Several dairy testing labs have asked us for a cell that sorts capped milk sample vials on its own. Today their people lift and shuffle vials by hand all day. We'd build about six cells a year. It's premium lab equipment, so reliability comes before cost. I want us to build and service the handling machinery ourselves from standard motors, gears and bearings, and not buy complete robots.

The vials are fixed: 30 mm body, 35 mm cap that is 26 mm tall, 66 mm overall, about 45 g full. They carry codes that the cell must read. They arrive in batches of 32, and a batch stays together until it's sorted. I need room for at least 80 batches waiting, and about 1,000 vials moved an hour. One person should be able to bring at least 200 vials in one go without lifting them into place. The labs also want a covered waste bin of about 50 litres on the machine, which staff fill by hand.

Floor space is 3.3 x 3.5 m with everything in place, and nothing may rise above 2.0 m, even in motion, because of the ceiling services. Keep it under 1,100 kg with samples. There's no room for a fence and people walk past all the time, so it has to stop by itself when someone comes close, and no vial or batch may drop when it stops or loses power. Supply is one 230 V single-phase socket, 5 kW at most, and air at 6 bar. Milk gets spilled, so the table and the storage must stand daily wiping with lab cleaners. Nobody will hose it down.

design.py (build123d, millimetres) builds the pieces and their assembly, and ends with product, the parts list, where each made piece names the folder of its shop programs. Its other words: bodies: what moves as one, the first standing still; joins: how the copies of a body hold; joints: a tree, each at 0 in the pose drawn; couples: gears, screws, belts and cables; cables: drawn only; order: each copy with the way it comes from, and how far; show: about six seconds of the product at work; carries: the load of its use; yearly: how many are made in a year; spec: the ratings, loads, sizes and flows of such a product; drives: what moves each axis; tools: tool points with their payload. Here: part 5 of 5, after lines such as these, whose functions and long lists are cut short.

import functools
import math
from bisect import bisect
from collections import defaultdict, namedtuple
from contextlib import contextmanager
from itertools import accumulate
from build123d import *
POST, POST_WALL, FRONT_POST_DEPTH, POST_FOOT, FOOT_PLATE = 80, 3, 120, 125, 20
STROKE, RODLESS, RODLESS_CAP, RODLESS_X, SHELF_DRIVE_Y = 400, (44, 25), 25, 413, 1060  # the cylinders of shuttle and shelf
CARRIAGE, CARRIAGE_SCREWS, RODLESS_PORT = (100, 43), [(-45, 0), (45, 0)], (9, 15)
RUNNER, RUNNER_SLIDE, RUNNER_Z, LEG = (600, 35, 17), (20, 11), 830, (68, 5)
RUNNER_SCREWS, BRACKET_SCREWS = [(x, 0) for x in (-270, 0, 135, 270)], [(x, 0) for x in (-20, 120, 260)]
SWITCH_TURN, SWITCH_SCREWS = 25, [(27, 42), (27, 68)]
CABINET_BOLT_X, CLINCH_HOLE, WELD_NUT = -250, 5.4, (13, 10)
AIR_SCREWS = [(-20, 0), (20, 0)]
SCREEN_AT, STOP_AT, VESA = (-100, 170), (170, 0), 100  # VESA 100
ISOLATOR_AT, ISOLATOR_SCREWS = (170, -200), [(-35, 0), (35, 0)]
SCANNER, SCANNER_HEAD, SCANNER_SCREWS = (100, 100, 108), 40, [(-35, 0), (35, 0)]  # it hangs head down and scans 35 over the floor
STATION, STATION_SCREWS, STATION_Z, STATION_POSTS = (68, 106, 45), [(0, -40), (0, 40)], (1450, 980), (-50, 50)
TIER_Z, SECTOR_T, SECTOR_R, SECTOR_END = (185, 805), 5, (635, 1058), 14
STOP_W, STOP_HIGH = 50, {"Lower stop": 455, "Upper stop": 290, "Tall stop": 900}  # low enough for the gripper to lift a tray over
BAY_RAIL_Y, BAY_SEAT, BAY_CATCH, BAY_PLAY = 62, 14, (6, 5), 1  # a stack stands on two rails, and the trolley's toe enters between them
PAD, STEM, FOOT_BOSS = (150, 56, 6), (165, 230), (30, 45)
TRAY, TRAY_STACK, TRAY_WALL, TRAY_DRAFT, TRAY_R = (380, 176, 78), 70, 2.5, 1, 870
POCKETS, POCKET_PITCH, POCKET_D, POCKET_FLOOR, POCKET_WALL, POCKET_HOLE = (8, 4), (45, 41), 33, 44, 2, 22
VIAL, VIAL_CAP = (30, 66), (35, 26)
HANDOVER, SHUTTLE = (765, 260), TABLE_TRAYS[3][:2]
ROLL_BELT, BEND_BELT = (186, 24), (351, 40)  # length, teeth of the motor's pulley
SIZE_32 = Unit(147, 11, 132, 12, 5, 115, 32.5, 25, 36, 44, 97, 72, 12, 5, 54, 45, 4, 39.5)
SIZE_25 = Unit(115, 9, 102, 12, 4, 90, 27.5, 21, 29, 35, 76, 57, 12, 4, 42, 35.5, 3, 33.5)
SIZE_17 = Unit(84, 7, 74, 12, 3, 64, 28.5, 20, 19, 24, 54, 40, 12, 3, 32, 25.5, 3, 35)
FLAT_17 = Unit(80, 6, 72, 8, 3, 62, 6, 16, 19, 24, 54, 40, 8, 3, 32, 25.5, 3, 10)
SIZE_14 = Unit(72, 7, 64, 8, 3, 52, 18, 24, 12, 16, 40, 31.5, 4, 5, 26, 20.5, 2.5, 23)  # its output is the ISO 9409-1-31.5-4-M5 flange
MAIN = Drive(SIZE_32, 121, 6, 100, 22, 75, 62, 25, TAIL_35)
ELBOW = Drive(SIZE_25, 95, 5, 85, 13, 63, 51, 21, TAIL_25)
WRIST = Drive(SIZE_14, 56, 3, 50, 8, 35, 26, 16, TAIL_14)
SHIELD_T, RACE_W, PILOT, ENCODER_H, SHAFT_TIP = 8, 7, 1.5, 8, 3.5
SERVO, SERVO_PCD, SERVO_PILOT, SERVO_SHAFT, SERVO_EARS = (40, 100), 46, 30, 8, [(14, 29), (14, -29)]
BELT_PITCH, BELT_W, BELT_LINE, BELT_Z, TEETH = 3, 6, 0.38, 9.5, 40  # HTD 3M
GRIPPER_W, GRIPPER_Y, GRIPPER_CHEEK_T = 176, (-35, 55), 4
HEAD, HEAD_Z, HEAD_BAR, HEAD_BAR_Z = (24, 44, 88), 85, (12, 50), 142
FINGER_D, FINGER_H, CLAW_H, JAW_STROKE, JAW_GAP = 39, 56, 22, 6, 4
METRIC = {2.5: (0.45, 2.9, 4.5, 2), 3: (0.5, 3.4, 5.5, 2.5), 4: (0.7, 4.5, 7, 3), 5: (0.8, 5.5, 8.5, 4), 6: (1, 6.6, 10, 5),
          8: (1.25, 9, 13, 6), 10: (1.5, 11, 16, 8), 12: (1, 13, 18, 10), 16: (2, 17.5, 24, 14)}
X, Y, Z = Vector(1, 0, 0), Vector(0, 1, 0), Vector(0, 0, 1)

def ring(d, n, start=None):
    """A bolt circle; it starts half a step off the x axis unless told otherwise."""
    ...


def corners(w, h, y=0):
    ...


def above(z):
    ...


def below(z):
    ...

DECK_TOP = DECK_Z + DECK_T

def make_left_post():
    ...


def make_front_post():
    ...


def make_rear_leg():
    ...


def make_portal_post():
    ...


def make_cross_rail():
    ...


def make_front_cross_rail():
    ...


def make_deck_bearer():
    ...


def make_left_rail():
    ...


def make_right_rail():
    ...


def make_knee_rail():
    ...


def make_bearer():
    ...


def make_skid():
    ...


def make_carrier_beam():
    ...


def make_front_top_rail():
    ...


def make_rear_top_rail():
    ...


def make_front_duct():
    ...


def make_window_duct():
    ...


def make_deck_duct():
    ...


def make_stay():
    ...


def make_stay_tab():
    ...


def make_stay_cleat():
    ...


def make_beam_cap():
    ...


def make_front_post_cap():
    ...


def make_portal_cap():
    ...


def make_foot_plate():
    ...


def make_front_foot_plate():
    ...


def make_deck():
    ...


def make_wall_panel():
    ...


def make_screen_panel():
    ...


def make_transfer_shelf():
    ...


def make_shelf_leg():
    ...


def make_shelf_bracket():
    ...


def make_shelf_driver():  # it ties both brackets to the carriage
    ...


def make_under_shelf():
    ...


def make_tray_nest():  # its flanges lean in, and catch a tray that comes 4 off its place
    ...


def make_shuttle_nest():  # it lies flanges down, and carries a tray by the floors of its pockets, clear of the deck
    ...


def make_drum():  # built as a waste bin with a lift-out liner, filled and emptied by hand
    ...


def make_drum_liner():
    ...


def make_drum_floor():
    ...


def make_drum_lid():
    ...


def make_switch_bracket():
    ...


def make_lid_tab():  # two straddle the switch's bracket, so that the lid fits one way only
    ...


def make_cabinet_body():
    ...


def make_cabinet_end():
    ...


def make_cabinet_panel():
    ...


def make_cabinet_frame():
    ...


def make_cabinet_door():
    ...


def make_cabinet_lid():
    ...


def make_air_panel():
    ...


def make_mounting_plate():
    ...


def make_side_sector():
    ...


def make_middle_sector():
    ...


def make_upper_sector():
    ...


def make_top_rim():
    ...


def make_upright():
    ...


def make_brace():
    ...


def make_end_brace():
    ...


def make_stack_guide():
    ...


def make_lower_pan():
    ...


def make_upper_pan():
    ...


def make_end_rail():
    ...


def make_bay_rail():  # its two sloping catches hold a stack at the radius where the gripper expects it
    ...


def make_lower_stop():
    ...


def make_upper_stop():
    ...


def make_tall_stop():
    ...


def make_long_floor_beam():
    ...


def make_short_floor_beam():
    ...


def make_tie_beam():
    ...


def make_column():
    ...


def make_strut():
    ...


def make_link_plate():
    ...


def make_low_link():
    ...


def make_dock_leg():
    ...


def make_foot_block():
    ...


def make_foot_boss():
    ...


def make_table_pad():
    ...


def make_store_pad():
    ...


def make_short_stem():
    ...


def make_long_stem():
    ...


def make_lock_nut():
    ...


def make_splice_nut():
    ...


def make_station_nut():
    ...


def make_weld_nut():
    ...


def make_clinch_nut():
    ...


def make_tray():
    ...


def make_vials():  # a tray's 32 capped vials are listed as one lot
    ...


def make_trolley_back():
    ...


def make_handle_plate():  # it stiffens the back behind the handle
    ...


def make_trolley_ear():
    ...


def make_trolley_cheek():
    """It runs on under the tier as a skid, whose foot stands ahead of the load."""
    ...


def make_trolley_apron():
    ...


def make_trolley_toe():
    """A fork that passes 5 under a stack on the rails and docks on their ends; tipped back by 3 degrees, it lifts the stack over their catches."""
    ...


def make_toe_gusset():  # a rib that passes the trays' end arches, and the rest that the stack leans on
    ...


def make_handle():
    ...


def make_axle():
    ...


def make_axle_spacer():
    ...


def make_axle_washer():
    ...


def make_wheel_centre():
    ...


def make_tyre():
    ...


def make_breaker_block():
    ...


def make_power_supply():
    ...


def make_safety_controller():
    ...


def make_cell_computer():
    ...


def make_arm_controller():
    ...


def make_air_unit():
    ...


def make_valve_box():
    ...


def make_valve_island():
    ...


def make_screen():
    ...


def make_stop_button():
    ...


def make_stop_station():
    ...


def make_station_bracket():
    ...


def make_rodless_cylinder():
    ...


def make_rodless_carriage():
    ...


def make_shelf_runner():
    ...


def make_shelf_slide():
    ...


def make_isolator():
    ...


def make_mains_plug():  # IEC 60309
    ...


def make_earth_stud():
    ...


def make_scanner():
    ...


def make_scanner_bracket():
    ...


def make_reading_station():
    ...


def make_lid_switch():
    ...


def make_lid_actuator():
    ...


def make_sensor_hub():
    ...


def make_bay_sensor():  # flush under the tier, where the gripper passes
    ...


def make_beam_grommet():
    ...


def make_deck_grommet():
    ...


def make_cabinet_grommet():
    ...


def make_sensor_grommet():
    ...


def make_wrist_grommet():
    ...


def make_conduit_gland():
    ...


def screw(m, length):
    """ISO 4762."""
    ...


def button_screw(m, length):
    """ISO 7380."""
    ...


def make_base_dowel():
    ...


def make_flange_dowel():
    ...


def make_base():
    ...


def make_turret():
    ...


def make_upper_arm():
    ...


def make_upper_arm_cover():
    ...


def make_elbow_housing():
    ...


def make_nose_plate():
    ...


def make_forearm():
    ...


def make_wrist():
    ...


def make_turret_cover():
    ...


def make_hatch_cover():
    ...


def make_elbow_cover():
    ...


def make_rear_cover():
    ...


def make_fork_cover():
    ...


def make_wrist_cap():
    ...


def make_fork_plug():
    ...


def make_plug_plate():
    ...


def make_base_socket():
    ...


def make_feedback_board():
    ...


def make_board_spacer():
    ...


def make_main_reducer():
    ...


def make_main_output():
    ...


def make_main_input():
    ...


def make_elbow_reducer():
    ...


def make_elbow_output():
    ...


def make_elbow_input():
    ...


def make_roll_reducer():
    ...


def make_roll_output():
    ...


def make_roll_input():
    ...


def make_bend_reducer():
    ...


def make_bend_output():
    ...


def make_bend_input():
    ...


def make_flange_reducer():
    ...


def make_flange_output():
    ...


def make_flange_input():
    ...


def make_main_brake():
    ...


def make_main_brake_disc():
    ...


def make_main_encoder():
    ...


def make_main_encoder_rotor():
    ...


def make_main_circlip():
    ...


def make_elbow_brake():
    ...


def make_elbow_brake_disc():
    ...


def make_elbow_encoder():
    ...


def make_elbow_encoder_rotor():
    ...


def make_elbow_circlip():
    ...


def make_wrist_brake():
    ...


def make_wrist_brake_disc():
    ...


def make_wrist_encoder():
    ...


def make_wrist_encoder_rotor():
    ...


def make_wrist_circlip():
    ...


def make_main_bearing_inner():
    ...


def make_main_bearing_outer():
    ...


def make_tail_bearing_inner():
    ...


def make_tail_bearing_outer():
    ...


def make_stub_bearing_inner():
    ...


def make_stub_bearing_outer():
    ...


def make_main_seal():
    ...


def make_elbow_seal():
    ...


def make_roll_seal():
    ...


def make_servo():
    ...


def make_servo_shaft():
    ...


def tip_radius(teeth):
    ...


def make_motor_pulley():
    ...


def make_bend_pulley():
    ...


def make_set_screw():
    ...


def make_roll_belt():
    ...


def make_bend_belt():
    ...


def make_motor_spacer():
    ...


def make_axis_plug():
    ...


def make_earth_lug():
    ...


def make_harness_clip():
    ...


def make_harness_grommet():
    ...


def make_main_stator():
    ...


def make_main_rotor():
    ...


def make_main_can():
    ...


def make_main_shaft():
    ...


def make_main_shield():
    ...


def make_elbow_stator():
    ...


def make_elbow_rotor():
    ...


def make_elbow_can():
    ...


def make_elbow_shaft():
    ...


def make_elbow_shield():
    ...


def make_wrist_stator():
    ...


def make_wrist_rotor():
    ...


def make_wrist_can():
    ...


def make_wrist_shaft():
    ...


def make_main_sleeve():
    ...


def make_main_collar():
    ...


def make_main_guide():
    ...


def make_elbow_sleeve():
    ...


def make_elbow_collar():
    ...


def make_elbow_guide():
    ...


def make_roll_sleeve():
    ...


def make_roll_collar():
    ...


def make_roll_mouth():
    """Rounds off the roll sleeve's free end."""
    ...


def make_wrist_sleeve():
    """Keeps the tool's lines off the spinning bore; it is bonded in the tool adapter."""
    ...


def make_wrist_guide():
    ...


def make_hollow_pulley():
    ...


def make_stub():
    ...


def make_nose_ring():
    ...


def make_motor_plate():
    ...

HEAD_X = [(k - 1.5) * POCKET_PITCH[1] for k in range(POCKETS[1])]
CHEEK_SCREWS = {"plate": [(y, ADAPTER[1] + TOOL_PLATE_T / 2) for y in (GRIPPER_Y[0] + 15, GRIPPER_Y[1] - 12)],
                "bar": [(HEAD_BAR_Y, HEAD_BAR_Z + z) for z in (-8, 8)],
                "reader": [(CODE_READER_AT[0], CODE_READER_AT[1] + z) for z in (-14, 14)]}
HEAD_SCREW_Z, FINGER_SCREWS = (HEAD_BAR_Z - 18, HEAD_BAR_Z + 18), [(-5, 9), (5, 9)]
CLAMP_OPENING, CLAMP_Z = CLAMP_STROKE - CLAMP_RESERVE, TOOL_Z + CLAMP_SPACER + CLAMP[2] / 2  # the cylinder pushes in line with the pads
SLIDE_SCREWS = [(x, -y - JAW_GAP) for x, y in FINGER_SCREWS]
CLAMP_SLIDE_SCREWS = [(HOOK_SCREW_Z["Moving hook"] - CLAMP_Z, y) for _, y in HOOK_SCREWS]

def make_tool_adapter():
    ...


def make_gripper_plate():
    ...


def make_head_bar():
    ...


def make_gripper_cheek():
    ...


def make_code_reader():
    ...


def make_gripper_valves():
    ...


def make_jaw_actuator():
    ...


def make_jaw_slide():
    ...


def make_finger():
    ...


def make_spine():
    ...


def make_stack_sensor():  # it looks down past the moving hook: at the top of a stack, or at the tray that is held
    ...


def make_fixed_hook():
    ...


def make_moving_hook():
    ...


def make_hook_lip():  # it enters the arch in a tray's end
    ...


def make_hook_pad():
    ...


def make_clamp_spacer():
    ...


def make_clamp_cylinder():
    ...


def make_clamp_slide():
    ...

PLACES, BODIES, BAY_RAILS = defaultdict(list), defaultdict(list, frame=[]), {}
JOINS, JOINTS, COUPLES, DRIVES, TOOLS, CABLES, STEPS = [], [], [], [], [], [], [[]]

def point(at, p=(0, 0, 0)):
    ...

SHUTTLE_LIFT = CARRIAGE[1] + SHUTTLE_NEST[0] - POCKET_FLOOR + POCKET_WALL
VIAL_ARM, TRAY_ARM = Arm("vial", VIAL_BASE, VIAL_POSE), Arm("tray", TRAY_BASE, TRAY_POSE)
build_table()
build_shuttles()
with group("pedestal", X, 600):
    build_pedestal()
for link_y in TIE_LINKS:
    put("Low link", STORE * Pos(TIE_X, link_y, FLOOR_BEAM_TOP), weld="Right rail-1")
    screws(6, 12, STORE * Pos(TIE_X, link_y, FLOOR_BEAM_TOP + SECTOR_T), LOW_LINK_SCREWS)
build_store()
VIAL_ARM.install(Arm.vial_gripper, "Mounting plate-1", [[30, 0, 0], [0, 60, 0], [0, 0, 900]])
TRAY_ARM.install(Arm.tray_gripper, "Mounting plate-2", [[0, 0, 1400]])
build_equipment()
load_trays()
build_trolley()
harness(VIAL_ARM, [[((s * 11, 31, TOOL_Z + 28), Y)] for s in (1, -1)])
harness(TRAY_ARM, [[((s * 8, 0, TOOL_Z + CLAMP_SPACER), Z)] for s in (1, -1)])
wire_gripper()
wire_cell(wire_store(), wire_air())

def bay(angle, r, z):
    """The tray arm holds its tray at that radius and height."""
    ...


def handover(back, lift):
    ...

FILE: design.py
def row(at, k, lift, shut=0):
    """The vial arm stands over row k of a tray on the deck; as the jaws shut, it brings their fixed fingers up to the caps.
    Past row 2 of any tray but the one at the hand-over it turns the code reader the other way."""
    caps = DECK_TOP + SHUTTLE_LIFT * (at == SHUTTLE) + POCKET_FLOOR + VIAL[1]
    grip, travel = caps + HEAD_Z + HEAD[2] + FINGER_H + 6, (JAW_GAP - 0.3) * shut
    side = -1 if k > 2 and at != HANDOVER else 1
    return {**VIAL_ARM.reach(at[0] + (k - 3.5) * POCKET_PITCH[0] + side * (JAW_GAP - travel) / 2, at[1], grip + lift, 90 * side),
            **{f"jaw {j}": travel for j in range(1, len(HEAD_X) + 1)}}


CARRY_Z, STACK_Z, SWING_R = TIER_Z[1] + STOP_HIGH["Upper stop"] + 20, TIER_Z[1] + BAY_SEAT + 2 * TRAY_STACK + 10, 420
CLEAR = VIAL[1] + 10  # lifted by this, a vial passes over its neighbours
SHOW = [{"move": {**bay(77, SWING_R, CARRY_Z), **row(SHUTTLE, 1, CLEAR)}, "seconds": 0.8},
        {"move": {**bay(0, SWING_R, CARRY_Z), "tray roll": 15, **row(SHUTTLE, 1, 22)}, "seconds": 0.6},
        {"move": {**bay(-80, SWING_R, CARRY_Z), **row(SHUTTLE, 1, 0)}, "seconds": 0.6},
        {"move": {**bay(-80, TRAY_R - 200, CARRY_Z), **row(SHUTTLE, 1, 0, 1)}, "seconds": 0.4},
        {"move": {**bay(-80, TRAY_R + 12, CARRY_Z), **row(SHUTTLE, 1, 18, 1)}, "seconds": 0.4},
        {"move": {**bay(-80, TRAY_R + 12, STACK_Z), **row(SHUTTLE, 1, CLEAR, 1)}, "seconds": 0.5},
        {"move": {"tray clamp": CLAMP_OPENING, **row(HANDOVER, 2, CLEAR, 1), "transfer shelf": STROKE}, "seconds": 0.9},
        {"move": {"tray clamp": 0, **row(HANDOVER, 2, 0, 1)}, "seconds": 0.3},
        {"move": {**bay(-80, TRAY_R + 12, CARRY_Z), **row(HANDOVER, 2, 0)}, "seconds": 0.4},
        {"move": {**bay(-80, TRAY_R - 200, CARRY_Z), **row(HANDOVER, 2, CLEAR)}, "seconds": 0.4},
        {"move": {**bay(-80, SWING_R, CARRY_Z), **row(SHUTTLE, 0, CLEAR), "transfer shelf": 0}, "seconds": 0.9},
        {"move": {**bay(180, SWING_R, CARRY_Z), **VIAL_ARM.reach(*point(VIAL_ARM.tool), 180)}, "seconds": 1.2},
        {"move": handover(330, 40), "seconds": 0.5},
        {"move": handover(0, 24), "seconds": 0.5},
        {"move": handover(0, 0.5), "seconds": 0.2},
        {"move": {"tray clamp": CLAMP_OPENING, "shuttle": STROKE}, "seconds": 0.9}]


# ======== The product
def made(material, finish, *names, **more):
    return {name: {"folder": name.lower().replace(" ", "_"), "material": material, "finish": finish, **more} for name in names}


def bought(what, material, finish, grams, *threads, **more):
    return {"bought": what, "material": material, "finish": finish, "grams": grams, **({"threads": sum(threads, [])} if threads else {}), **more}


def tapped(face, m, depth, points):
    return [{"male": False, "d": m, "pitch": METRIC[m][0], "from": point(face.location, (*p, 0)), "to": point(face.location, (*p, -depth))} for p in points]


def reducer_parts(title, u, size, ratio, grams):
    what = f"high-torque strain wave reducer, {size}, {ratio} to 1, with crossed roller output bearing, bore {u.bore}"
    return {f"{title} reducer": bought(what, "alloy steel", "grey steel", grams[0]),
            f"{title} output": bought(what, "bearing steel", "bright steel", grams[1], tapped(above(u.outz), u.om, 8, ring(u.opcd, u.on))),
            f"{title} input": bought(what, "alloy steel", "bright steel", grams[2], tapped(below(-u.inz), u.im, 7, ring(u.ipcd, 6)))}


def pair(what, fixed, moving, grams, finish="black steel", *threads):
    return {fixed: bought(what, "steel", finish, grams[0], *threads), moving: bought(what, "steel", "bright steel", grams[1])}


def tail_parts(title, t, torque, grams):
    return {**pair(f"hollow spring-applied brake {torque} N m, 24 V, {t.brake} x {t.brake_h}, floating disc on a splined hub, bore {t.d} with a flat",
                   f"{title} brake", f"{title} brake disc", grams[:2], "black steel", tapped(below(PILOT - t.brake_h), 2.5, 5, ring(t.encoder_pcd, 2))),
            **pair(f"hollow multi-turn absolute encoder, 17 bit, RS-485 bus, 5 V 0.1 A with backup input, {t.encoder} x {ENCODER_H}, bore {t.d} with a flat",
                   f"{title} encoder", f"{title} encoder rotor", grams[2:4]),
            f"{title} circlip": bought(f"shaft circlip DIN 471 {t.d} x {t.clip}, groove {t.groove} x {t.clip + 0.1:g}", "spring steel", "blackened steel", grams[4])}


def servo_pulley(teeth, grams):
    r = tip_radius(teeth)
    return bought(f"timing pulley HTD 3M, {teeth} teeth, 6 mm belt, bore 8", "aluminium", "aluminium", grams,
                  tapped(Plane((0, r, BELT_Z), X, Y), 3, r - SERVO_SHAFT / 2, [(0, 0)]))


JAW_UNIT = "pneumatic gripper actuator, 6 mm stroke, 17 N, spring closed"
CLAMP_UNIT = "guided twin-rod air cylinder, 20 mm stroke, 188 N at 6 bar, with valve and check valve"
WHEEL_UNIT = "solid wheel 180 x 45, bore 20, plain bearing, rubber, 170 kg"
RODLESS_UNIT = f"guided rodless air cylinder, bore 20, {STROKE} mm stroke, 188 N at 6 bar, cushioned, with two end switches"
RUNNER_UNIT = f"telescopic ball slide 35 x 17, {RUNNER[0]} long, {STROKE} mm stroke, 450 N"
PIECES = {
    **made("stainless steel 304", "stainless steel",
           "Left post", "Front post", "Rear leg", "Portal post", "Cross rail", "Deck bearer", "Left rail", "Right rail", "Knee rail", "Bearer", "Skid",
           "Carrier beam", "Front top rail", "Rear top rail", "Front duct", "Window duct", "Deck duct", "Stay", "Stay tab", "Beam cap",
           "Front post cap", "Portal cap", "Deck", "Transfer shelf", "Shelf leg", "Under shelf", "Drum",
           "Drum lid", "Switch bracket", "Air panel", "Mounting plate", "Side sector", "Middle sector", "Upper sector", "Top rim", "Upright", "Brace", "End brace", "Stack guide",
           "Lower pan", "Upper pan", "End rail", "Lower stop", "Upper stop", "Tall stop", "Long floor beam", "Short floor beam", "Tie beam", "Column",
           "Strut", "Link plate", "Low link", "Dock leg", "Table pad", "Store pad", "Trolley back", "Trolley cheek",
           "Trolley apron", "Trolley toe", "Handle", "Axle", "Axle spacer", "Axle washer", "Plug plate", "Motor plate", "Hook lip",
           "Front cross rail", "Stay cleat", "Shelf bracket", "Shelf driver", "Shuttle nest", "Station bracket", "Lid tab", "Bay rail", "Handle plate", "Trolley ear",
           "Tray nest", "Drum floor", "Scanner bracket", "Toe gusset", "Main sleeve", "Elbow sleeve", "Roll sleeve", "Wrist sleeve"),
    **made("stainless steel 304", "#dfe1dc paint", "Wall panel", "Screen panel"),
    **made("stainless steel 304", "stainless steel", "Foot plate", "Front foot plate", threads=tapped(below(0), 16, FOOT_PLATE, [(0, 0)])),
    **made("stainless steel 304", "stainless steel", "Foot block", "Foot boss", threads=tapped(below(0), 16, 30, [(0, 0)])),
    **made("steel DC01", "#e4e7ee paint", "Cabinet body", "Cabinet end", "Cabinet lid", "Cabinet panel", "Cabinet frame", "Cabinet door"),
    **made("aluminium A356", "#26282c paint", "Base"),
    **made("aluminium A356", "white paint", "Turret", "Upper arm", "Upper arm cover", "Elbow housing", "Forearm", "Wrist"),
    **made("PA12", "white plastic", "Turret cover", "Hatch cover", "Elbow cover", "Rear cover", "Fork cover", "Wrist cap",
           "Main guide", "Elbow guide", "Wrist guide", "Roll mouth", "Finger"),
    **made("aluminium 6061-T6", "aluminium", "Main can", "Elbow can", "Wrist can", "Main shield", "Elbow shield", "Hollow pulley",
           "Gripper plate", "Head bar", "Gripper cheek", "Fixed hook", "Moving hook", "Main collar", "Elbow collar", "Roll collar"),
    **made("aluminium 6061-T6", "white paint", "Nose plate", "Tool adapter"),
    **made("aluminium 6061-T6", "black anodised aluminium", "Nose ring", "Spine"),
    **made("steel C45", "blackened steel", "Main shaft", "Elbow shaft", "Wrist shaft", "Stub"),
    **made("FR4", "green", "Feedback board"),
    **made("PP", "#0a3fd6 plastic", "Tray"),
    "Vials": bought("32 capped milk sample vials, 35 ml", "PP", "white plastic", 32 * 45, prop=True),
    **reducer_parts("Main", SIZE_32, "hollow unit 32", 80, (3060, 900, 400)),
    **reducer_parts("Elbow", SIZE_25, "hollow unit 25", 80, (1428, 420, 200)),
    **reducer_parts("Roll", SIZE_17, "hollow unit 17", 50, (680, 200, 120)),
    **reducer_parts("Bend", FLAT_17, "flat hollow unit 17", 100, (270, 170, 50)),
    **reducer_parts("Flange", SIZE_14, "hollow flange unit 14", 80, (440, 142, 50)),
    **pair("frameless servo motor 100 x 22, bore 62, 3.5 N m, 1100 W, 5000 rpm at most, potted 230 V winding", "Main stator", "Main rotor", (590, 245), "copper"),
    **pair("frameless servo motor 85 x 13, bore 51, 1.4 N m, 440 W, 5000 rpm at most, potted 230 V winding", "Elbow stator", "Elbow rotor", (290, 120), "copper"),
    **pair("frameless servo motor 50 x 8, bore 26, 0.25 N m, 130 W, 8500 rpm at most, potted 230 V winding", "Wrist stator", "Wrist rotor", (83, 33), "copper"),
    **pair("AC servo motor 40 mm, 230 V 100 W, 0.32 N m, 6500 rpm at most, with brake and multi-turn absolute bus encoder", "Servo", "Servo shaft", (630, 20),
           "black paint", tapped(above(0), 3, 8, ring(SERVO_PCD, 4))),
    **tail_parts("Main", MAIN.tail, 4, (390, 85, 40, 28, 4.1)),
    **tail_parts("Elbow", ELBOW.tail, 3, (290, 55, 30, 20, 1.8)),
    **tail_parts("Wrist", WRIST.tail, 0.4, (95, 20, 15, 12, 0.65)),
    **pair("sealed thin section ball bearing 6807, 35 x 47 x 7", "Main bearing outer", "Main bearing inner", (18, 11), "bright steel"),
    **pair("sealed thin section ball bearing 6808, 40 x 52 x 7", "Stub bearing outer", "Stub bearing inner", (20, 13), "bright steel"),
    "Tail bearing outer": {"bought": "BEARING 6805"},
    "Tail bearing inner": {"bought": "BEARING 6805"},
    "Main seal": bought("rotary lip seal 147 x 155 x 4", "rubber NBR", "black rubber", 6),
    "Elbow seal": bought("rotary lip seal 115 x 123 x 4", "rubber NBR", "black rubber", 5),
    "Roll seal": bought("rotary lip seal 84 x 92 x 4", "rubber NBR", "black rubber", 3),
    "Beam grommet": bought("cable grommet, 36 hole, 5 wall", "rubber EPDM", "black rubber", 6),
    "Deck grommet": bought("cable grommet, 36 hole, 3 wall", "rubber EPDM", "black rubber", 6),
    "Cabinet grommet": bought("cable grommet with strain relief, 36 hole, 2 wall", "rubber EPDM", "black rubber", 5),
    "Sensor grommet": bought("cable grommet, 14 hole, 5 wall", "rubber EPDM", "black rubber", 2),
    "Wrist grommet": bought("grommet that grips a 10 mm conduit, 13 hole, 2.5 wall", "rubber EPDM", "black rubber", 1),
    "Harness grommet": bought("split push-in grommet with strain relief, 22 hole", "rubber EPDM", "black rubber", 1.2),
    "Harness clip": bought("cushioned P-clip for a 17 mm bundle, M4", "PA6", "black plastic", 2.5),
    "Earth lug": bought("crimped earth ring terminal M3, toothed", "copper", "nickel", 0.6),
    "Hook pad": bought("self-adhesive rubber pad 38 x 8 x 4", "rubber NBR", "black rubber", 1.5),
    "Conduit gland": bought("push-in gland for 10 mm conduit, 13 hole", "rubber EPDM", "black rubber", 3),
    "Fork plug": bought("blanking plug for a 50 mm hole", "rubber EPDM", "white plastic", 10),
    "Motor pulley": servo_pulley(ROLL_BELT[1], 9),
    "Bend pulley": servo_pulley(BEND_BELT[1], 26),
    "Roll belt": bought(f"timing belt HTD 3M, 6 wide, endless, {ROLL_BELT[0]} long", "rubber", "black rubber", 3, flexible=True),
    "Bend belt": bought(f"timing belt HTD 3M, 6 wide, endless, {BEND_BELT[0]} long", "rubber", "black rubber", 5, flexible=True),
    "Motor spacer": bought("spacer sleeve 4.3 x 8 x 25", "aluminium", "aluminium", 2.4),
    "Clamp spacer": bought("spacer sleeve 4.3 x 8 x 35", "aluminium", "aluminium", 3.4),
    "Board spacer": bought("spacer sleeve 3.2 x 6 x 15", "aluminium", "aluminium", 0.9),
    "Axis plug": bought("keyed hybrid connector for motor, brake and encoder bus, 12 poles, 16 A", "PA6", "white plastic", 5),
    "Base socket": bought("keyed modular connector, size 10B, with hood and M32 gland: 36 contacts 400 V 10 A and an air module", "aluminium", "dark grey paint", 380),
    "Jaw actuator": bought(JAW_UNIT, "aluminium", "black anodised aluminium", 110, tapped(above(0), 3, 7, FINGER_SCREWS),
                           tapped(Plane((0, HEAD[1] / 2, -HEAD_Z - HEAD[2]), X, Y), 3, 8, [(0, -z) for z in HEAD_SCREW_Z])),
    "Jaw slide": bought(JAW_UNIT, "stainless steel", "bright steel", 18, tapped(above(0), 3, 7, SLIDE_SCREWS)),
    "Clamp cylinder": bought(CLAMP_UNIT, "aluminium", "aluminium", 260),
    "Clamp slide": bought(CLAMP_UNIT, "stainless steel", "bright steel", 90, tapped(above(0), 4, 9, CLAMP_SLIDE_SCREWS)),
    "Stack sensor": bought("laser distance sensor, 15 to 1000 mm, 24 V 1 W", "PC", "black plastic", 35),
    "Gripper valves": bought("manifold with four 3/2 solenoid valves, 24 V 1 W", "aluminium", "dark blue plastic", 120),
    "Code reader": bought("barcode and RFID reader with level camera, 24 V 5 W", "aluminium", "light grey paint", 320,
                          *[tapped(Plane((s * GRIPPER_W / 2, 0, 0), Y, X * s), 4, 9, [(y, s * z) for y, z in CHEEK_SCREWS["reader"]]) for s in (1, -1)]),
    "Mains plug": bought("mains plug IEC 60309, 230 V 32 A, 2 poles and earth", "PA6", "blue plastic", 230),
    "Isolator": bought("enclosed lockable main switch, 2 poles, 230 V 32 A", "PC", "yellow plastic", 300, tapped(below(0), 4, 8, ISOLATOR_SCREWS)),
    "Earth stud": bought("earth weld stud M6 with its ring terminal and nut", "stainless steel 304", "stainless steel", 9),
    "Scanner": bought("safety laser scanner on its levelling mount, 275 degrees, 5 m field, 24 V 4 W", "aluminium", "yellow paint", 850,
                      tapped(below(0), 5, 9, SCANNER_SCREWS)),
    "Stop station": bought("enclosed emergency stop button, 40 mm head, 2 NC, with a reset button", "PC", "yellow plastic", 190, tapped(below(0), 4, 8, STATION_SCREWS)),
    "Lid actuator": bought("coded actuator of the non-contact safety switch, 10 mm assured range", "PA6", "dark grey plastic", 8),
    "Drum liner": bought("lift-out bin, 490 x 330, 58 litres", "HDPE", "white plastic", 1600),
    "Rodless cylinder": bought(RODLESS_UNIT, "aluminium", "aluminium", 760),
    "Rodless carriage": bought(RODLESS_UNIT, "aluminium", "aluminium", 320, tapped(above(CARRIAGE[1]), 5, 10, CARRIAGE_SCREWS)),
    "Shelf runner": bought(RUNNER_UNIT, "stainless steel", "stainless steel", 1500, tapped(below(0), 5, 5.9, RUNNER_SCREWS)),
    "Shelf slide": bought(RUNNER_UNIT, "stainless steel", "stainless steel", 1200, tapped(above(RUNNER[2]), 5, 9, BRACKET_SCREWS)),
    "Weld nut": bought("round weld nut M6, 13 x 10", "stainless steel 304", "stainless steel", 8, tapped(above(0), 6, WELD_NUT[1], [(0, 0)])),
    "Breaker block": bought("circuit breakers with residual current device and earth terminal, 230 V 25 A", "PA6", "light grey plastic", 500),
    "Power supply": bought("enclosed power supply 230 V to 24 V, 240 W, 10 A", "aluminium", "aluminium", 1000),
    "Safety controller": bought("two-channel safety controller with inputs and outputs, 24 V 10 W", "PC", "yellow plastic", 600),
    "Cell computer": bought("industrial computer with six Ethernet ports, 24 V 45 W", "aluminium", "dark grey paint", 1700),
    "Arm controller": bought("six-axis servo controller, 230 V 2 kVA, with encoder bus, Ethernet and safe torque off", "steel", "light grey paint", 33000),
    "Air unit": bought("air filter and regulator with gauge and shut-off valve, G1/4, 6 bar", "aluminium", "white paint", 700, tapped(below(0), 4, 8, AIR_SCREWS)),
    "Valve box": bought("safety dump valve with pressure switch, 24 V 3 W", "aluminium", "light grey paint", 1400, tapped(below(0), 4, 8, AIR_SCREWS)),
    "Valve island": bought("fieldbus valve island, six solenoid valves and four inputs, 24 V 6 W", "aluminium", "#6f7ea0 paint", 700, tapped(below(0), 4, 8, AIR_SCREWS)),
    "Screen": bought("display 15 inch, 24 V 20 W, VESA 100", "ABS", "black plastic", 3000, tapped(below(0), 4, 8, corners(VESA, VESA))),
    "Stop button": bought("emergency stop button 22 mm, 40 mm head, 2 NC, with its clip", "PA6", "red plastic", 45),
    "Reading station": bought("RFID reading station with input block, 24 V 8 W", "PA6", "dark grey plastic", 1200),
    "Lid switch": bought("non-contact safety switch, 24 V 1 W", "PA6", "dark grey plastic", 130, tapped(below(0), 4, 8, [(x, -y) for x, y in SWITCH_SCREWS])),
    "Sensor hub": bought("fieldbus input hub, six ports, 24 V 2 W", "PA6", "yellow plastic", 110),
    "Bay sensor": bought("optical proximity switch M12 x 1 with its nut and a side outlet, 100 mm range, 24 V", "brass", "nickel", 30, [{"male": True, "d": 12, "pitch": 1, "from": [0, 0, 0], "to": [0, 0, -SECTOR_T]}]),
    "Wheel centre": bought(WHEEL_UNIT, "PA6", "black plastic", 360),
    "Tyre": bought(WHEEL_UNIT, "rubber", "#4f78d0 plastic", 524),
    "Short stem": {"bought": f"ROD M16x{STEM[0]}", "material": "stainless steel 304", "finish": "stainless steel"},
    "Long stem": {"bought": f"ROD M16x{STEM[1]}", "material": "stainless steel 304", "finish": "stainless steel"},
    "Lock nut": {"bought": "ISO4032 M16", "finish": "stainless steel"},
    "Splice nut": {"bought": "ISO7040 M6", "finish": "stainless steel"},
    "Station nut": {"bought": "ISO7040 M5", "finish": "stainless steel"},
    "Clinch nut": {"bought": "CLINCH M4"},
    "Base dowel": {"bought": "ISO2338 8x20"},
    "Flange dowel": {"bought": "ISO2338 5x12"},
    "Set screw": {"bought": "ISO4026 M3x6"},
    **{name: {"bought": "ISO4762 " + name.split()[1]} for name in PLACES if name.startswith("Screw M")},
    **{name: {"bought": "ISO7380 " + name.split()[2], "finish": "stainless steel"} for name in PLACES if name.startswith("Button screw M")},
}


def copies(name, piece):
    return [at * piece for at in PLACES[name]]


if __name__ == "__main__":
    assembly = Compound(children=[
        *copies("Left post", make_left_post()),  # Left post
        *copies("Left rail", make_left_rail()),  # Left rail
        *copies("Front cross rail", make_front_cross_rail()),  # Front cross rail
        *copies("Cross rail", make_cross_rail()),  # Cross rail
        *copies("Deck bearer", make_deck_bearer()),  # Deck bearer
        *copies("Knee rail", make_knee_rail()),  # Knee rail
        *copies("Front post", make_front_post()),  # Front post
        *copies("Right rail", make_right_rail()),  # Right rail
        *copies("Rear leg", make_rear_leg()),  # Rear leg
        *copies("Bearer", make_bearer()),  # Bearer
        *copies("Skid", make_skid()),  # Skid
        *copies("Weld nut", make_weld_nut()),  # Weld nut
        *copies("Earth stud", make_earth_stud()),  # Earth stud
        *copies("Scanner bracket", make_scanner_bracket()),  # Scanner bracket
        *copies("Stay tab", make_stay_tab()),  # Stay tab
        *copies("Stay", make_stay()),  # Stay
        *copies("Stay cleat", make_stay_cleat()),  # Stay cleat
        *copies("Station bracket", make_station_bracket()),  # Station bracket
        *copies("Air panel", make_air_panel()),  # Air panel
        *copies("Deck", make_deck()),  # Deck
        *copies("Tray nest", make_tray_nest()),  # Tray nest
        *copies("Under shelf", make_under_shelf()),  # Under shelf
        *copies("Shelf leg", make_shelf_leg()),  # Shelf leg
        *copies("Drum", make_drum()),  # Drum
        *copies("Drum floor", make_drum_floor()),  # Drum floor
        *copies("Switch bracket", make_switch_bracket()),  # Switch bracket
        *copies("Wall panel", make_wall_panel()),  # Wall panel
        *copies("Screen panel", make_screen_panel()),  # Screen panel
        *copies("Deck duct", make_deck_duct()),  # Deck duct
        *copies("Window duct", make_window_duct()),  # Window duct
        *copies("Carrier beam", make_carrier_beam()),  # Carrier beam
        *copies("Front top rail", make_front_top_rail()),  # Front top rail
        *copies("Portal post", make_portal_post()),  # Portal post
        *copies("Rear top rail", make_rear_top_rail()),  # Rear top rail
        *copies("Beam cap", make_beam_cap()),  # Beam cap
        *copies("Front post cap", make_front_post_cap()),  # Front post cap
        *copies("Portal cap", make_portal_cap()),  # Portal cap
        *copies("Front duct", make_front_duct()),  # Front duct
        *copies("Mounting plate", make_mounting_plate()),  # Mounting plate
        *copies("Foot plate", make_foot_plate()),  # Foot plate
        *copies("Lock nut", make_lock_nut()),  # Lock nut
        *copies("Table pad", make_table_pad()),  # Table pad
        *copies("Short stem", make_short_stem()),  # Short stem
        *copies("Front foot plate", make_front_foot_plate()),  # Front foot plate
        *copies("Rodless cylinder", make_rodless_cylinder()),  # Rodless cylinder
        *copies("Rodless carriage", make_rodless_carriage()),  # Rodless carriage
        *copies("Shuttle nest", make_shuttle_nest()),  # Shuttle nest
        *copies("Shelf runner", make_shelf_runner()),  # Shelf runner
        *copies("Shelf slide", make_shelf_slide()),  # Shelf slide
        *copies("Transfer shelf", make_transfer_shelf()),  # Transfer shelf
        *copies("Shelf bracket", make_shelf_bracket()),  # Shelf bracket
        *copies("Shelf driver", make_shelf_driver()),  # Shelf driver
        *copies("Long floor beam", make_long_floor_beam()),  # Long floor beam
        *copies("Short floor beam", make_short_floor_beam()),  # Short floor beam
        *copies("Tie beam", make_tie_beam()),  # Tie beam
        *copies("Column", make_column()),  # Column
        *copies("Strut", make_strut()),  # Strut
        *copies("Link plate", make_link_plate()),  # Link plate
        *copies("Foot block", make_foot_block()),  # Foot block
        *copies("Long stem", make_long_stem()),  # Long stem
        *copies("Low link", make_low_link()),  # Low link
        *copies("Side sector", make_side_sector()),  # Side sector
        *copies("Sensor grommet", make_sensor_grommet()),  # Sensor grommet
        *copies("Lower pan", make_lower_pan()),  # Lower pan
        *copies("End rail", make_end_rail()),  # End rail
        *copies("Bay rail", make_bay_rail()),  # Bay rail
        *copies("Upright", make_upright()),  # Upright

        *copies("End brace", make_end_brace()),  # End brace
        *copies("Brace", make_brace()),  # Brace
        *copies("Stack guide", make_stack_guide()),  # Stack guide
        *copies("Upper sector", make_upper_sector()),  # Upper sector
        *copies("Upper pan", make_upper_pan()),  # Upper pan
        *copies("Lower stop", make_lower_stop()),  # Lower stop
        *copies("Upper stop", make_upper_stop()),  # Upper stop
        *copies("Dock leg", make_dock_leg()),  # Dock leg
        *copies("Foot boss", make_foot_boss()),  # Foot boss
        *copies("Store pad", make_store_pad()),  # Store pad
        *copies("Sensor hub", make_sensor_hub()),  # Sensor hub
        *copies("Middle sector", make_middle_sector()),  # Middle sector
        *copies("Tall stop", make_tall_stop()),  # Tall stop
        *copies("Splice nut", make_splice_nut()),  # Splice nut
        *copies("Top rim", make_top_rim()),  # Top rim
        *copies("Base dowel", make_base_dowel()),  # Base dowel
        *copies("Base", make_base()),  # Base
        *copies("Main reducer", make_main_reducer()),  # Main reducer
        *copies("Main output", make_main_output()),  # Main output
        *copies("Main input", make_main_input()),  # Main input
        *copies("Main shaft", make_main_shaft()),  # Main shaft
        *copies("Main rotor", make_main_rotor()),  # Main rotor
        *copies("Main can", make_main_can()),  # Main can
        *copies("Main stator", make_main_stator()),  # Main stator
        *copies("Main bearing outer", make_main_bearing_outer()),  # Main bearing outer
        *copies("Main bearing inner", make_main_bearing_inner()),  # Main bearing inner
        *copies("Main shield", make_main_shield()),  # Main shield
        *copies("Axis plug", make_axis_plug()),  # Axis plug
        *copies("Earth lug", make_earth_lug()),  # Earth lug
        *copies("Main brake", make_main_brake()),  # Main brake
        *copies("Main brake disc", make_main_brake_disc()),  # Main brake disc
        *copies("Main encoder", make_main_encoder()),  # Main encoder
        *copies("Main encoder rotor", make_main_encoder_rotor()),  # Main encoder rotor
        *copies("Main circlip", make_main_circlip()),  # Main circlip
        *copies("Main guide", make_main_guide()),  # Main guide
        *copies("Harness grommet", make_harness_grommet()),  # Harness grommet
        *copies("Main collar", make_main_collar()),  # Main collar
        *copies("Main sleeve", make_main_sleeve()),  # Main sleeve
        *copies("Plug plate", make_plug_plate()),  # Plug plate
        *copies("Base socket", make_base_socket()),  # Base socket
        *copies("Board spacer", make_board_spacer()),  # Board spacer
        *copies("Feedback board", make_feedback_board()),  # Feedback board
        *copies("Turret", make_turret()),  # Turret
        *copies("Main seal", make_main_seal()),  # Main seal
        *copies("Turret cover", make_turret_cover()),  # Turret cover
        *copies("Hatch cover", make_hatch_cover()),  # Hatch cover
        *copies("Upper arm", make_upper_arm()),  # Upper arm
        *copies("Elbow seal", make_elbow_seal()),  # Elbow seal
        *copies("Elbow housing", make_elbow_housing()),  # Elbow housing
        *copies("Flange dowel", make_flange_dowel()),  # Flange dowel
        *copies("Elbow reducer", make_elbow_reducer()),  # Elbow reducer
        *copies("Elbow output", make_elbow_output()),  # Elbow output
        *copies("Elbow input", make_elbow_input()),  # Elbow input
        *copies("Elbow shaft", make_elbow_shaft()),  # Elbow shaft
        *copies("Elbow rotor", make_elbow_rotor()),  # Elbow rotor
        *copies("Elbow can", make_elbow_can()),  # Elbow can
        *copies("Elbow stator", make_elbow_stator()),  # Elbow stator
        *copies("Tail bearing outer", make_tail_bearing_outer()),  # Tail bearing outer
        *copies("Tail bearing inner", make_tail_bearing_inner()),  # Tail bearing inner
        *copies("Elbow shield", make_elbow_shield()),  # Elbow shield
        *copies("Elbow brake", make_elbow_brake()),  # Elbow brake
        *copies("Elbow brake disc", make_elbow_brake_disc()),  # Elbow brake disc
        *copies("Elbow encoder", make_elbow_encoder()),  # Elbow encoder
        *copies("Elbow encoder rotor", make_elbow_encoder_rotor()),  # Elbow encoder rotor
        *copies("Elbow circlip", make_elbow_circlip()),  # Elbow circlip
        *copies("Elbow guide", make_elbow_guide()),  # Elbow guide
        *copies("Elbow collar", make_elbow_collar()),  # Elbow collar
        *copies("Elbow sleeve", make_elbow_sleeve()),  # Elbow sleeve
        *copies("Nose plate", make_nose_plate()),  # Nose plate
        *copies("Roll reducer", make_roll_reducer()),  # Roll reducer
        *copies("Roll output", make_roll_output()),  # Roll output
        *copies("Roll input", make_roll_input()),  # Roll input
        *copies("Hollow pulley", make_hollow_pulley()),  # Hollow pulley
        *copies("Motor spacer", make_motor_spacer()),  # Motor spacer
        *copies("Servo", make_servo()),  # Servo
        *copies("Servo shaft", make_servo_shaft()),  # Servo shaft
        *copies("Motor plate", make_motor_plate()),  # Motor plate
        *copies("Motor pulley", make_motor_pulley()),  # Motor pulley
        *copies("Set screw", make_set_screw()),  # Set screw
        *copies("Roll belt", make_roll_belt()),  # Roll belt
        *copies("Roll collar", make_roll_collar()),  # Roll collar
        *copies("Roll sleeve", make_roll_sleeve()),  # Roll sleeve
        *copies("Roll mouth", make_roll_mouth()),  # Roll mouth
        *copies("Elbow cover", make_elbow_cover()),  # Elbow cover
        *copies("Rear cover", make_rear_cover()),  # Rear cover
        *copies("Forearm", make_forearm()),  # Forearm
        *copies("Roll seal", make_roll_seal()),  # Roll seal
        *copies("Fork plug", make_fork_plug()),  # Fork plug
        *copies("Conduit gland", make_conduit_gland()),  # Conduit gland
        *copies("Wrist", make_wrist()),  # Wrist
        *copies("Bend reducer", make_bend_reducer()),  # Bend reducer
        *copies("Bend output", make_bend_output()),  # Bend output
        *copies("Bend input", make_bend_input()),  # Bend input
        *copies("Stub", make_stub()),  # Stub
        *copies("Stub bearing inner", make_stub_bearing_inner()),  # Stub bearing inner
        *copies("Stub bearing outer", make_stub_bearing_outer()),  # Stub bearing outer
        *copies("Bend pulley", make_bend_pulley()),  # Bend pulley
        *copies("Bend belt", make_bend_belt()),  # Bend belt
        *copies("Flange reducer", make_flange_reducer()),  # Flange reducer
        *copies("Flange output", make_flange_output()),  # Flange output
        *copies("Flange input", make_flange_input()),  # Flange input
        *copies("Wrist shaft", make_wrist_shaft()),  # Wrist shaft
        *copies("Wrist rotor", make_wrist_rotor()),  # Wrist rotor
        *copies("Wrist can", make_wrist_can()),  # Wrist can
        *copies("Wrist stator", make_wrist_stator()),  # Wrist stator
        *copies("Wrist brake", make_wrist_brake()),  # Wrist brake
        *copies("Wrist brake disc", make_wrist_brake_disc()),  # Wrist brake disc
        *copies("Wrist encoder", make_wrist_encoder()),  # Wrist encoder
        *copies("Wrist encoder rotor", make_wrist_encoder_rotor()),  # Wrist encoder rotor
        *copies("Wrist circlip", make_wrist_circlip()),  # Wrist circlip
        *copies("Wrist guide", make_wrist_guide()),  # Wrist guide
        *copies("Nose ring", make_nose_ring()),  # Nose ring
        *copies("Wrist cap", make_wrist_cap()),  # Wrist cap
        *copies("Wrist grommet", make_wrist_grommet()),  # Wrist grommet
        *copies("Fork cover", make_fork_cover()),  # Fork cover
        *copies("Harness clip", make_harness_clip()),  # Harness clip
        *copies("Upper arm cover", make_upper_arm_cover()),  # Upper arm cover
        *copies("Tool adapter", make_tool_adapter()),  # Tool adapter
        *copies("Wrist sleeve", make_wrist_sleeve()),  # Wrist sleeve
        *copies("Gripper plate", make_gripper_plate()),  # Gripper plate
        *copies("Gripper valves", make_gripper_valves()),  # Gripper valves
        *copies("Gripper cheek", make_gripper_cheek()),  # Gripper cheek
        *copies("Head bar", make_head_bar()),  # Head bar
        *copies("Jaw actuator", make_jaw_actuator()),  # Jaw actuator
        *copies("Jaw slide", make_jaw_slide()),  # Jaw slide
        *copies("Finger", make_finger()),  # Finger
        *copies("Code reader", make_code_reader()),  # Code reader
        *copies("Spine", make_spine()),  # Spine
        *copies("Stack sensor", make_stack_sensor()),  # Stack sensor
        *copies("Clamp spacer", make_clamp_spacer()),  # Clamp spacer
        *copies("Clamp cylinder", make_clamp_cylinder()),  # Clamp cylinder
        *copies("Clamp slide", make_clamp_slide()),  # Clamp slide
        *copies("Fixed hook", make_fixed_hook()),  # Fixed hook
        *copies("Hook pad", make_hook_pad()),  # Hook pad
        *copies("Hook lip", make_hook_lip()),  # Hook lip
        *copies("Moving hook", make_moving_hook()),  # Moving hook
        *copies("Tray", make_tray()),  # Tray
        *copies("Cabinet body", make_cabinet_body()),  # Cabinet body
        *copies("Cabinet end", make_cabinet_end()),  # Cabinet end
        *copies("Cabinet panel", make_cabinet_panel()),  # Cabinet panel
        *copies("Clinch nut", make_clinch_nut()),  # Clinch nut
        *copies("Cabinet frame", make_cabinet_frame()),  # Cabinet frame
        *copies("Cabinet lid", make_cabinet_lid()),  # Cabinet lid
        *copies("Cabinet grommet", make_cabinet_grommet()),  # Cabinet grommet
        *copies("Cell computer", make_cell_computer()),  # Cell computer
        *copies("Safety controller", make_safety_controller()),  # Safety controller
        *copies("Power supply", make_power_supply()),  # Power supply
        *copies("Breaker block", make_breaker_block()),  # Breaker block
        *copies("Cabinet door", make_cabinet_door()),  # Cabinet door
        *copies("Arm controller", make_arm_controller()),  # Arm controller
        *copies("Beam grommet", make_beam_grommet()),  # Beam grommet
        *copies("Deck grommet", make_deck_grommet()),  # Deck grommet
        *copies("Air unit", make_air_unit()),  # Air unit
        *copies("Valve box", make_valve_box()),  # Valve box
        *copies("Valve island", make_valve_island()),  # Valve island
        *copies("Screen", make_screen()),  # Screen
        *copies("Stop button", make_stop_button()),  # Stop button
        *copies("Stop station", make_stop_station()),  # Stop station
        *copies("Reading station", make_reading_station()),  # Reading station
        *copies("Station nut", make_station_nut()),  # Station nut
        *copies("Isolator", make_isolator()),  # Isolator
        *copies("Scanner", make_scanner()),  # Scanner
        *copies("Mains plug", make_mains_plug()),  # Mains plug
        *copies("Drum liner", make_drum_liner()),  # Drum liner
        *copies("Drum lid", make_drum_lid()),  # Drum lid
        *copies("Lid tab", make_lid_tab()),  # Lid tab
        *copies("Lid actuator", make_lid_actuator()),  # Lid actuator
        *copies("Lid switch", make_lid_switch()),  # Lid switch
        *copies("Bay sensor", make_bay_sensor()),  # Bay sensor
        *copies("Vials", make_vials()),  # Vials
        *copies("Trolley back", make_trolley_back()),  # Trolley back
        *copies("Handle plate", make_handle_plate()),  # Handle plate
        *copies("Trolley ear", make_trolley_ear()),  # Trolley ear
        *copies("Trolley apron", make_trolley_apron()),  # Trolley apron
        *copies("Trolley toe", make_trolley_toe()),  # Trolley toe
        *copies("Toe gusset", make_toe_gusset()),  # Toe gusset
        *copies("Trolley cheek", make_trolley_cheek()),  # Trolley cheek
        *copies("Handle", make_handle()),  # Handle
        *copies("Axle", make_axle()),  # Axle
        *copies("Axle spacer", make_axle_spacer()),  # Axle spacer
        *copies("Wheel centre", make_wheel_centre()),  # Wheel centre
        *copies("Tyre", make_tyre()),  # Tyre
        *copies("Axle washer", make_axle_washer()),  # Axle washer
        *copies("Button screw M3x8", button_screw(3, 8)),  # Button screw M3x8
        *copies("Button screw M4x8", button_screw(4, 8)),  # Button screw M4x8
        *copies("Screw M10x35", screw(10, 35)),  # Screw M10x35
        *copies("Screw M2.5x12", screw(2.5, 12)),  # Screw M2.5x12
        *copies("Screw M2.5x20", screw(2.5, 20)),  # Screw M2.5x20
        *copies("Screw M3x10", screw(3, 10)),  # Screw M3x10
        *copies("Screw M3x12", screw(3, 12)),  # Screw M3x12
        *copies("Screw M3x16", screw(3, 16)),  # Screw M3x16
        *copies("Screw M3x20", screw(3, 20)),  # Screw M3x20
        *copies("Screw M3x25", screw(3, 25)),  # Screw M3x25
        *copies("Screw M3x6", screw(3, 6)),  # Screw M3x6
        *copies("Screw M3x8", screw(3, 8)),  # Screw M3x8
        *copies("Screw M4x10", screw(4, 10)),  # Screw M4x10
        *copies("Screw M4x12", screw(4, 12)),  # Screw M4x12
        *copies("Screw M4x16", screw(4, 16)),  # Screw M4x16
        *copies("Screw M4x20", screw(4, 20)),  # Screw M4x20
        *copies("Screw M4x25", screw(4, 25)),  # Screw M4x25
        *copies("Screw M4x30", screw(4, 30)),  # Screw M4x30
        *copies("Screw M4x35", screw(4, 35)),  # Screw M4x35
        *copies("Screw M4x6", screw(4, 6)),  # Screw M4x6
        *copies("Screw M4x70", screw(4, 70)),  # Screw M4x70
        *copies("Screw M4x8", screw(4, 8)),  # Screw M4x8
        *copies("Screw M5x10", screw(5, 10)),  # Screw M5x10
        *copies("Screw M5x12", screw(5, 12)),  # Screw M5x12
        *copies("Screw M5x16", screw(5, 16)),  # Screw M5x16
        *copies("Screw M5x20", screw(5, 20)),  # Screw M5x20
        *copies("Screw M5x25", screw(5, 25)),  # Screw M5x25
        *copies("Screw M5x60", screw(5, 60)),  # Screw M5x60
        *copies("Screw M6x10", screw(6, 10)),  # Screw M6x10
        *copies("Screw M6x12", screw(6, 12)),  # Screw M6x12
        *copies("Screw M6x20", screw(6, 20)),  # Screw M6x20
        *copies("Screw M6x25", screw(6, 25)),  # Screw M6x25
        *copies("Screw M8x16", screw(8, 16)),  # Screw M8x16
    ])

product = {
    "name": "Laboratory sample sorting cell",
    "yearly": 6,
    "pieces": PIECES,
    "bodies": dict(BODIES),
    "joins": JOINS,
    "joints": JOINTS,
    "couples": COUPLES,
    "drives": DRIVES,
    "tools": TOOLS,
    # Rails
    #   230 V, 25 A: Mains plug -> Isolator -> Breaker block (grey 15, 3 x 6 mm2) -> each Arm controller, 10 A (grey 8), and the Power supply, 2 A (brown, blue).
    #   Earth: Breaker block -> a stud each on cabinet, door, table, pedestal and store (green 4); a core of each cable earths controllers and Base sockets;
    #     in each arm a 1.5 mm2 wire (green 2.4) goes on from the socket to an Earth lug on each of the six links.
    #   325 V link, 12 A peak: in each Arm controller, for its six servo drives.
    #   24 V, 4 A: from each Arm controller, for six brake outputs (0.4 A each), the tool (0.5 A) and the Feedback board (0.2 A).
    #   5 V, 0.6 A: from the Feedback board's step-down converter, for the arm's six encoders; its battery keeps their count of turns without mains.
    #   24 V, 10 A: Power supply -> Safety controller -> Cell computer (red, black), and from these to screen, hubs, reader, scanners and valves.
    #     The cabinet sheds its 80 W through 1.2 m2 of sheet, 12 K over the room.
    #   Air, 6 bar: Air unit -> Valve box -> Valve island -> each Base socket, and both ports of each Rodless cylinder (blue 6).
    # Each arm: one hybrid cable (black 22) from its controller to the Base socket: 18 phases, 7 brake cores, 4 for the board, 4 for the tool, earth and air.
    #   From there one screened line an axis, with four thin-walled power cores and a brake pair; nine lines fill 27 % of the waist's sleeve, eight 43 % of the elbow's.
    #   waist, shoulder: 1100 W, 5.5 A, 10 A peak, drives 1 and 2 (12 A); elbow: 440 W, 2.5 A, 7 A peak, drive 3 (8 A); 0.75 mm2 (black 5.5) to the Axis plug
    #   roll, bend, flange: 100 to 130 W, 1 A, 2.7 A peak, drives 4 to 6 (4 A); 0.25 mm2 (black 4.5) to the Servo's socket, or to the Axis plug on the fork
    #   encoders: one RS-485 bus at 4 Mbit/s, from the socket to J1 of the Feedback board (grey 4) and from J2 to all six in turn (grey 5, 4);
    #     the controller latches them together and reads them every 125 microseconds, for position and commutation
    #   Gripper valves, Code reader, Clamp cylinder, Stack sensor: the tool's bus and the air, in two more lines; each is drawn in three lengths
    # Safety: Stop button and Scanners (yellow 5), Stop stations (grey 5) and Lid switch (black 4) -> Safety controller, which drops both controllers'
    #   safe torque off and brake outputs (yellow 5) and vents the Valve box (grey 5); springs then hold the vials, and a check valve the tray.
    # Data: Cell computer -> both Arm controllers, Safety controller and Valve island, and one controller -> the other for their interlock (Ethernet, green 6, 5).
    #   Bay sensors -> Sensor hubs -> Cell computer (black 4, 6); Reading station (black 9) and Screen (black 6) -> Cell computer;
    #   the cylinders' end switches -> Valve island (grey 4).
    "cables": CABLES,
    "order": STEPS[0],
    "show": SHOW,
    "carries": [{"on": ["Trolley toe-1"], "newtons": 240}, {"on": ["Upper sector-2"], "newtons": 450}],  # eight full trays; three stacks of five
    "spec": {"grams": 762000, "volts": 230, "watts": 5000},  # the mass is an estimate: the whole cell with the trays and samples drawn
}
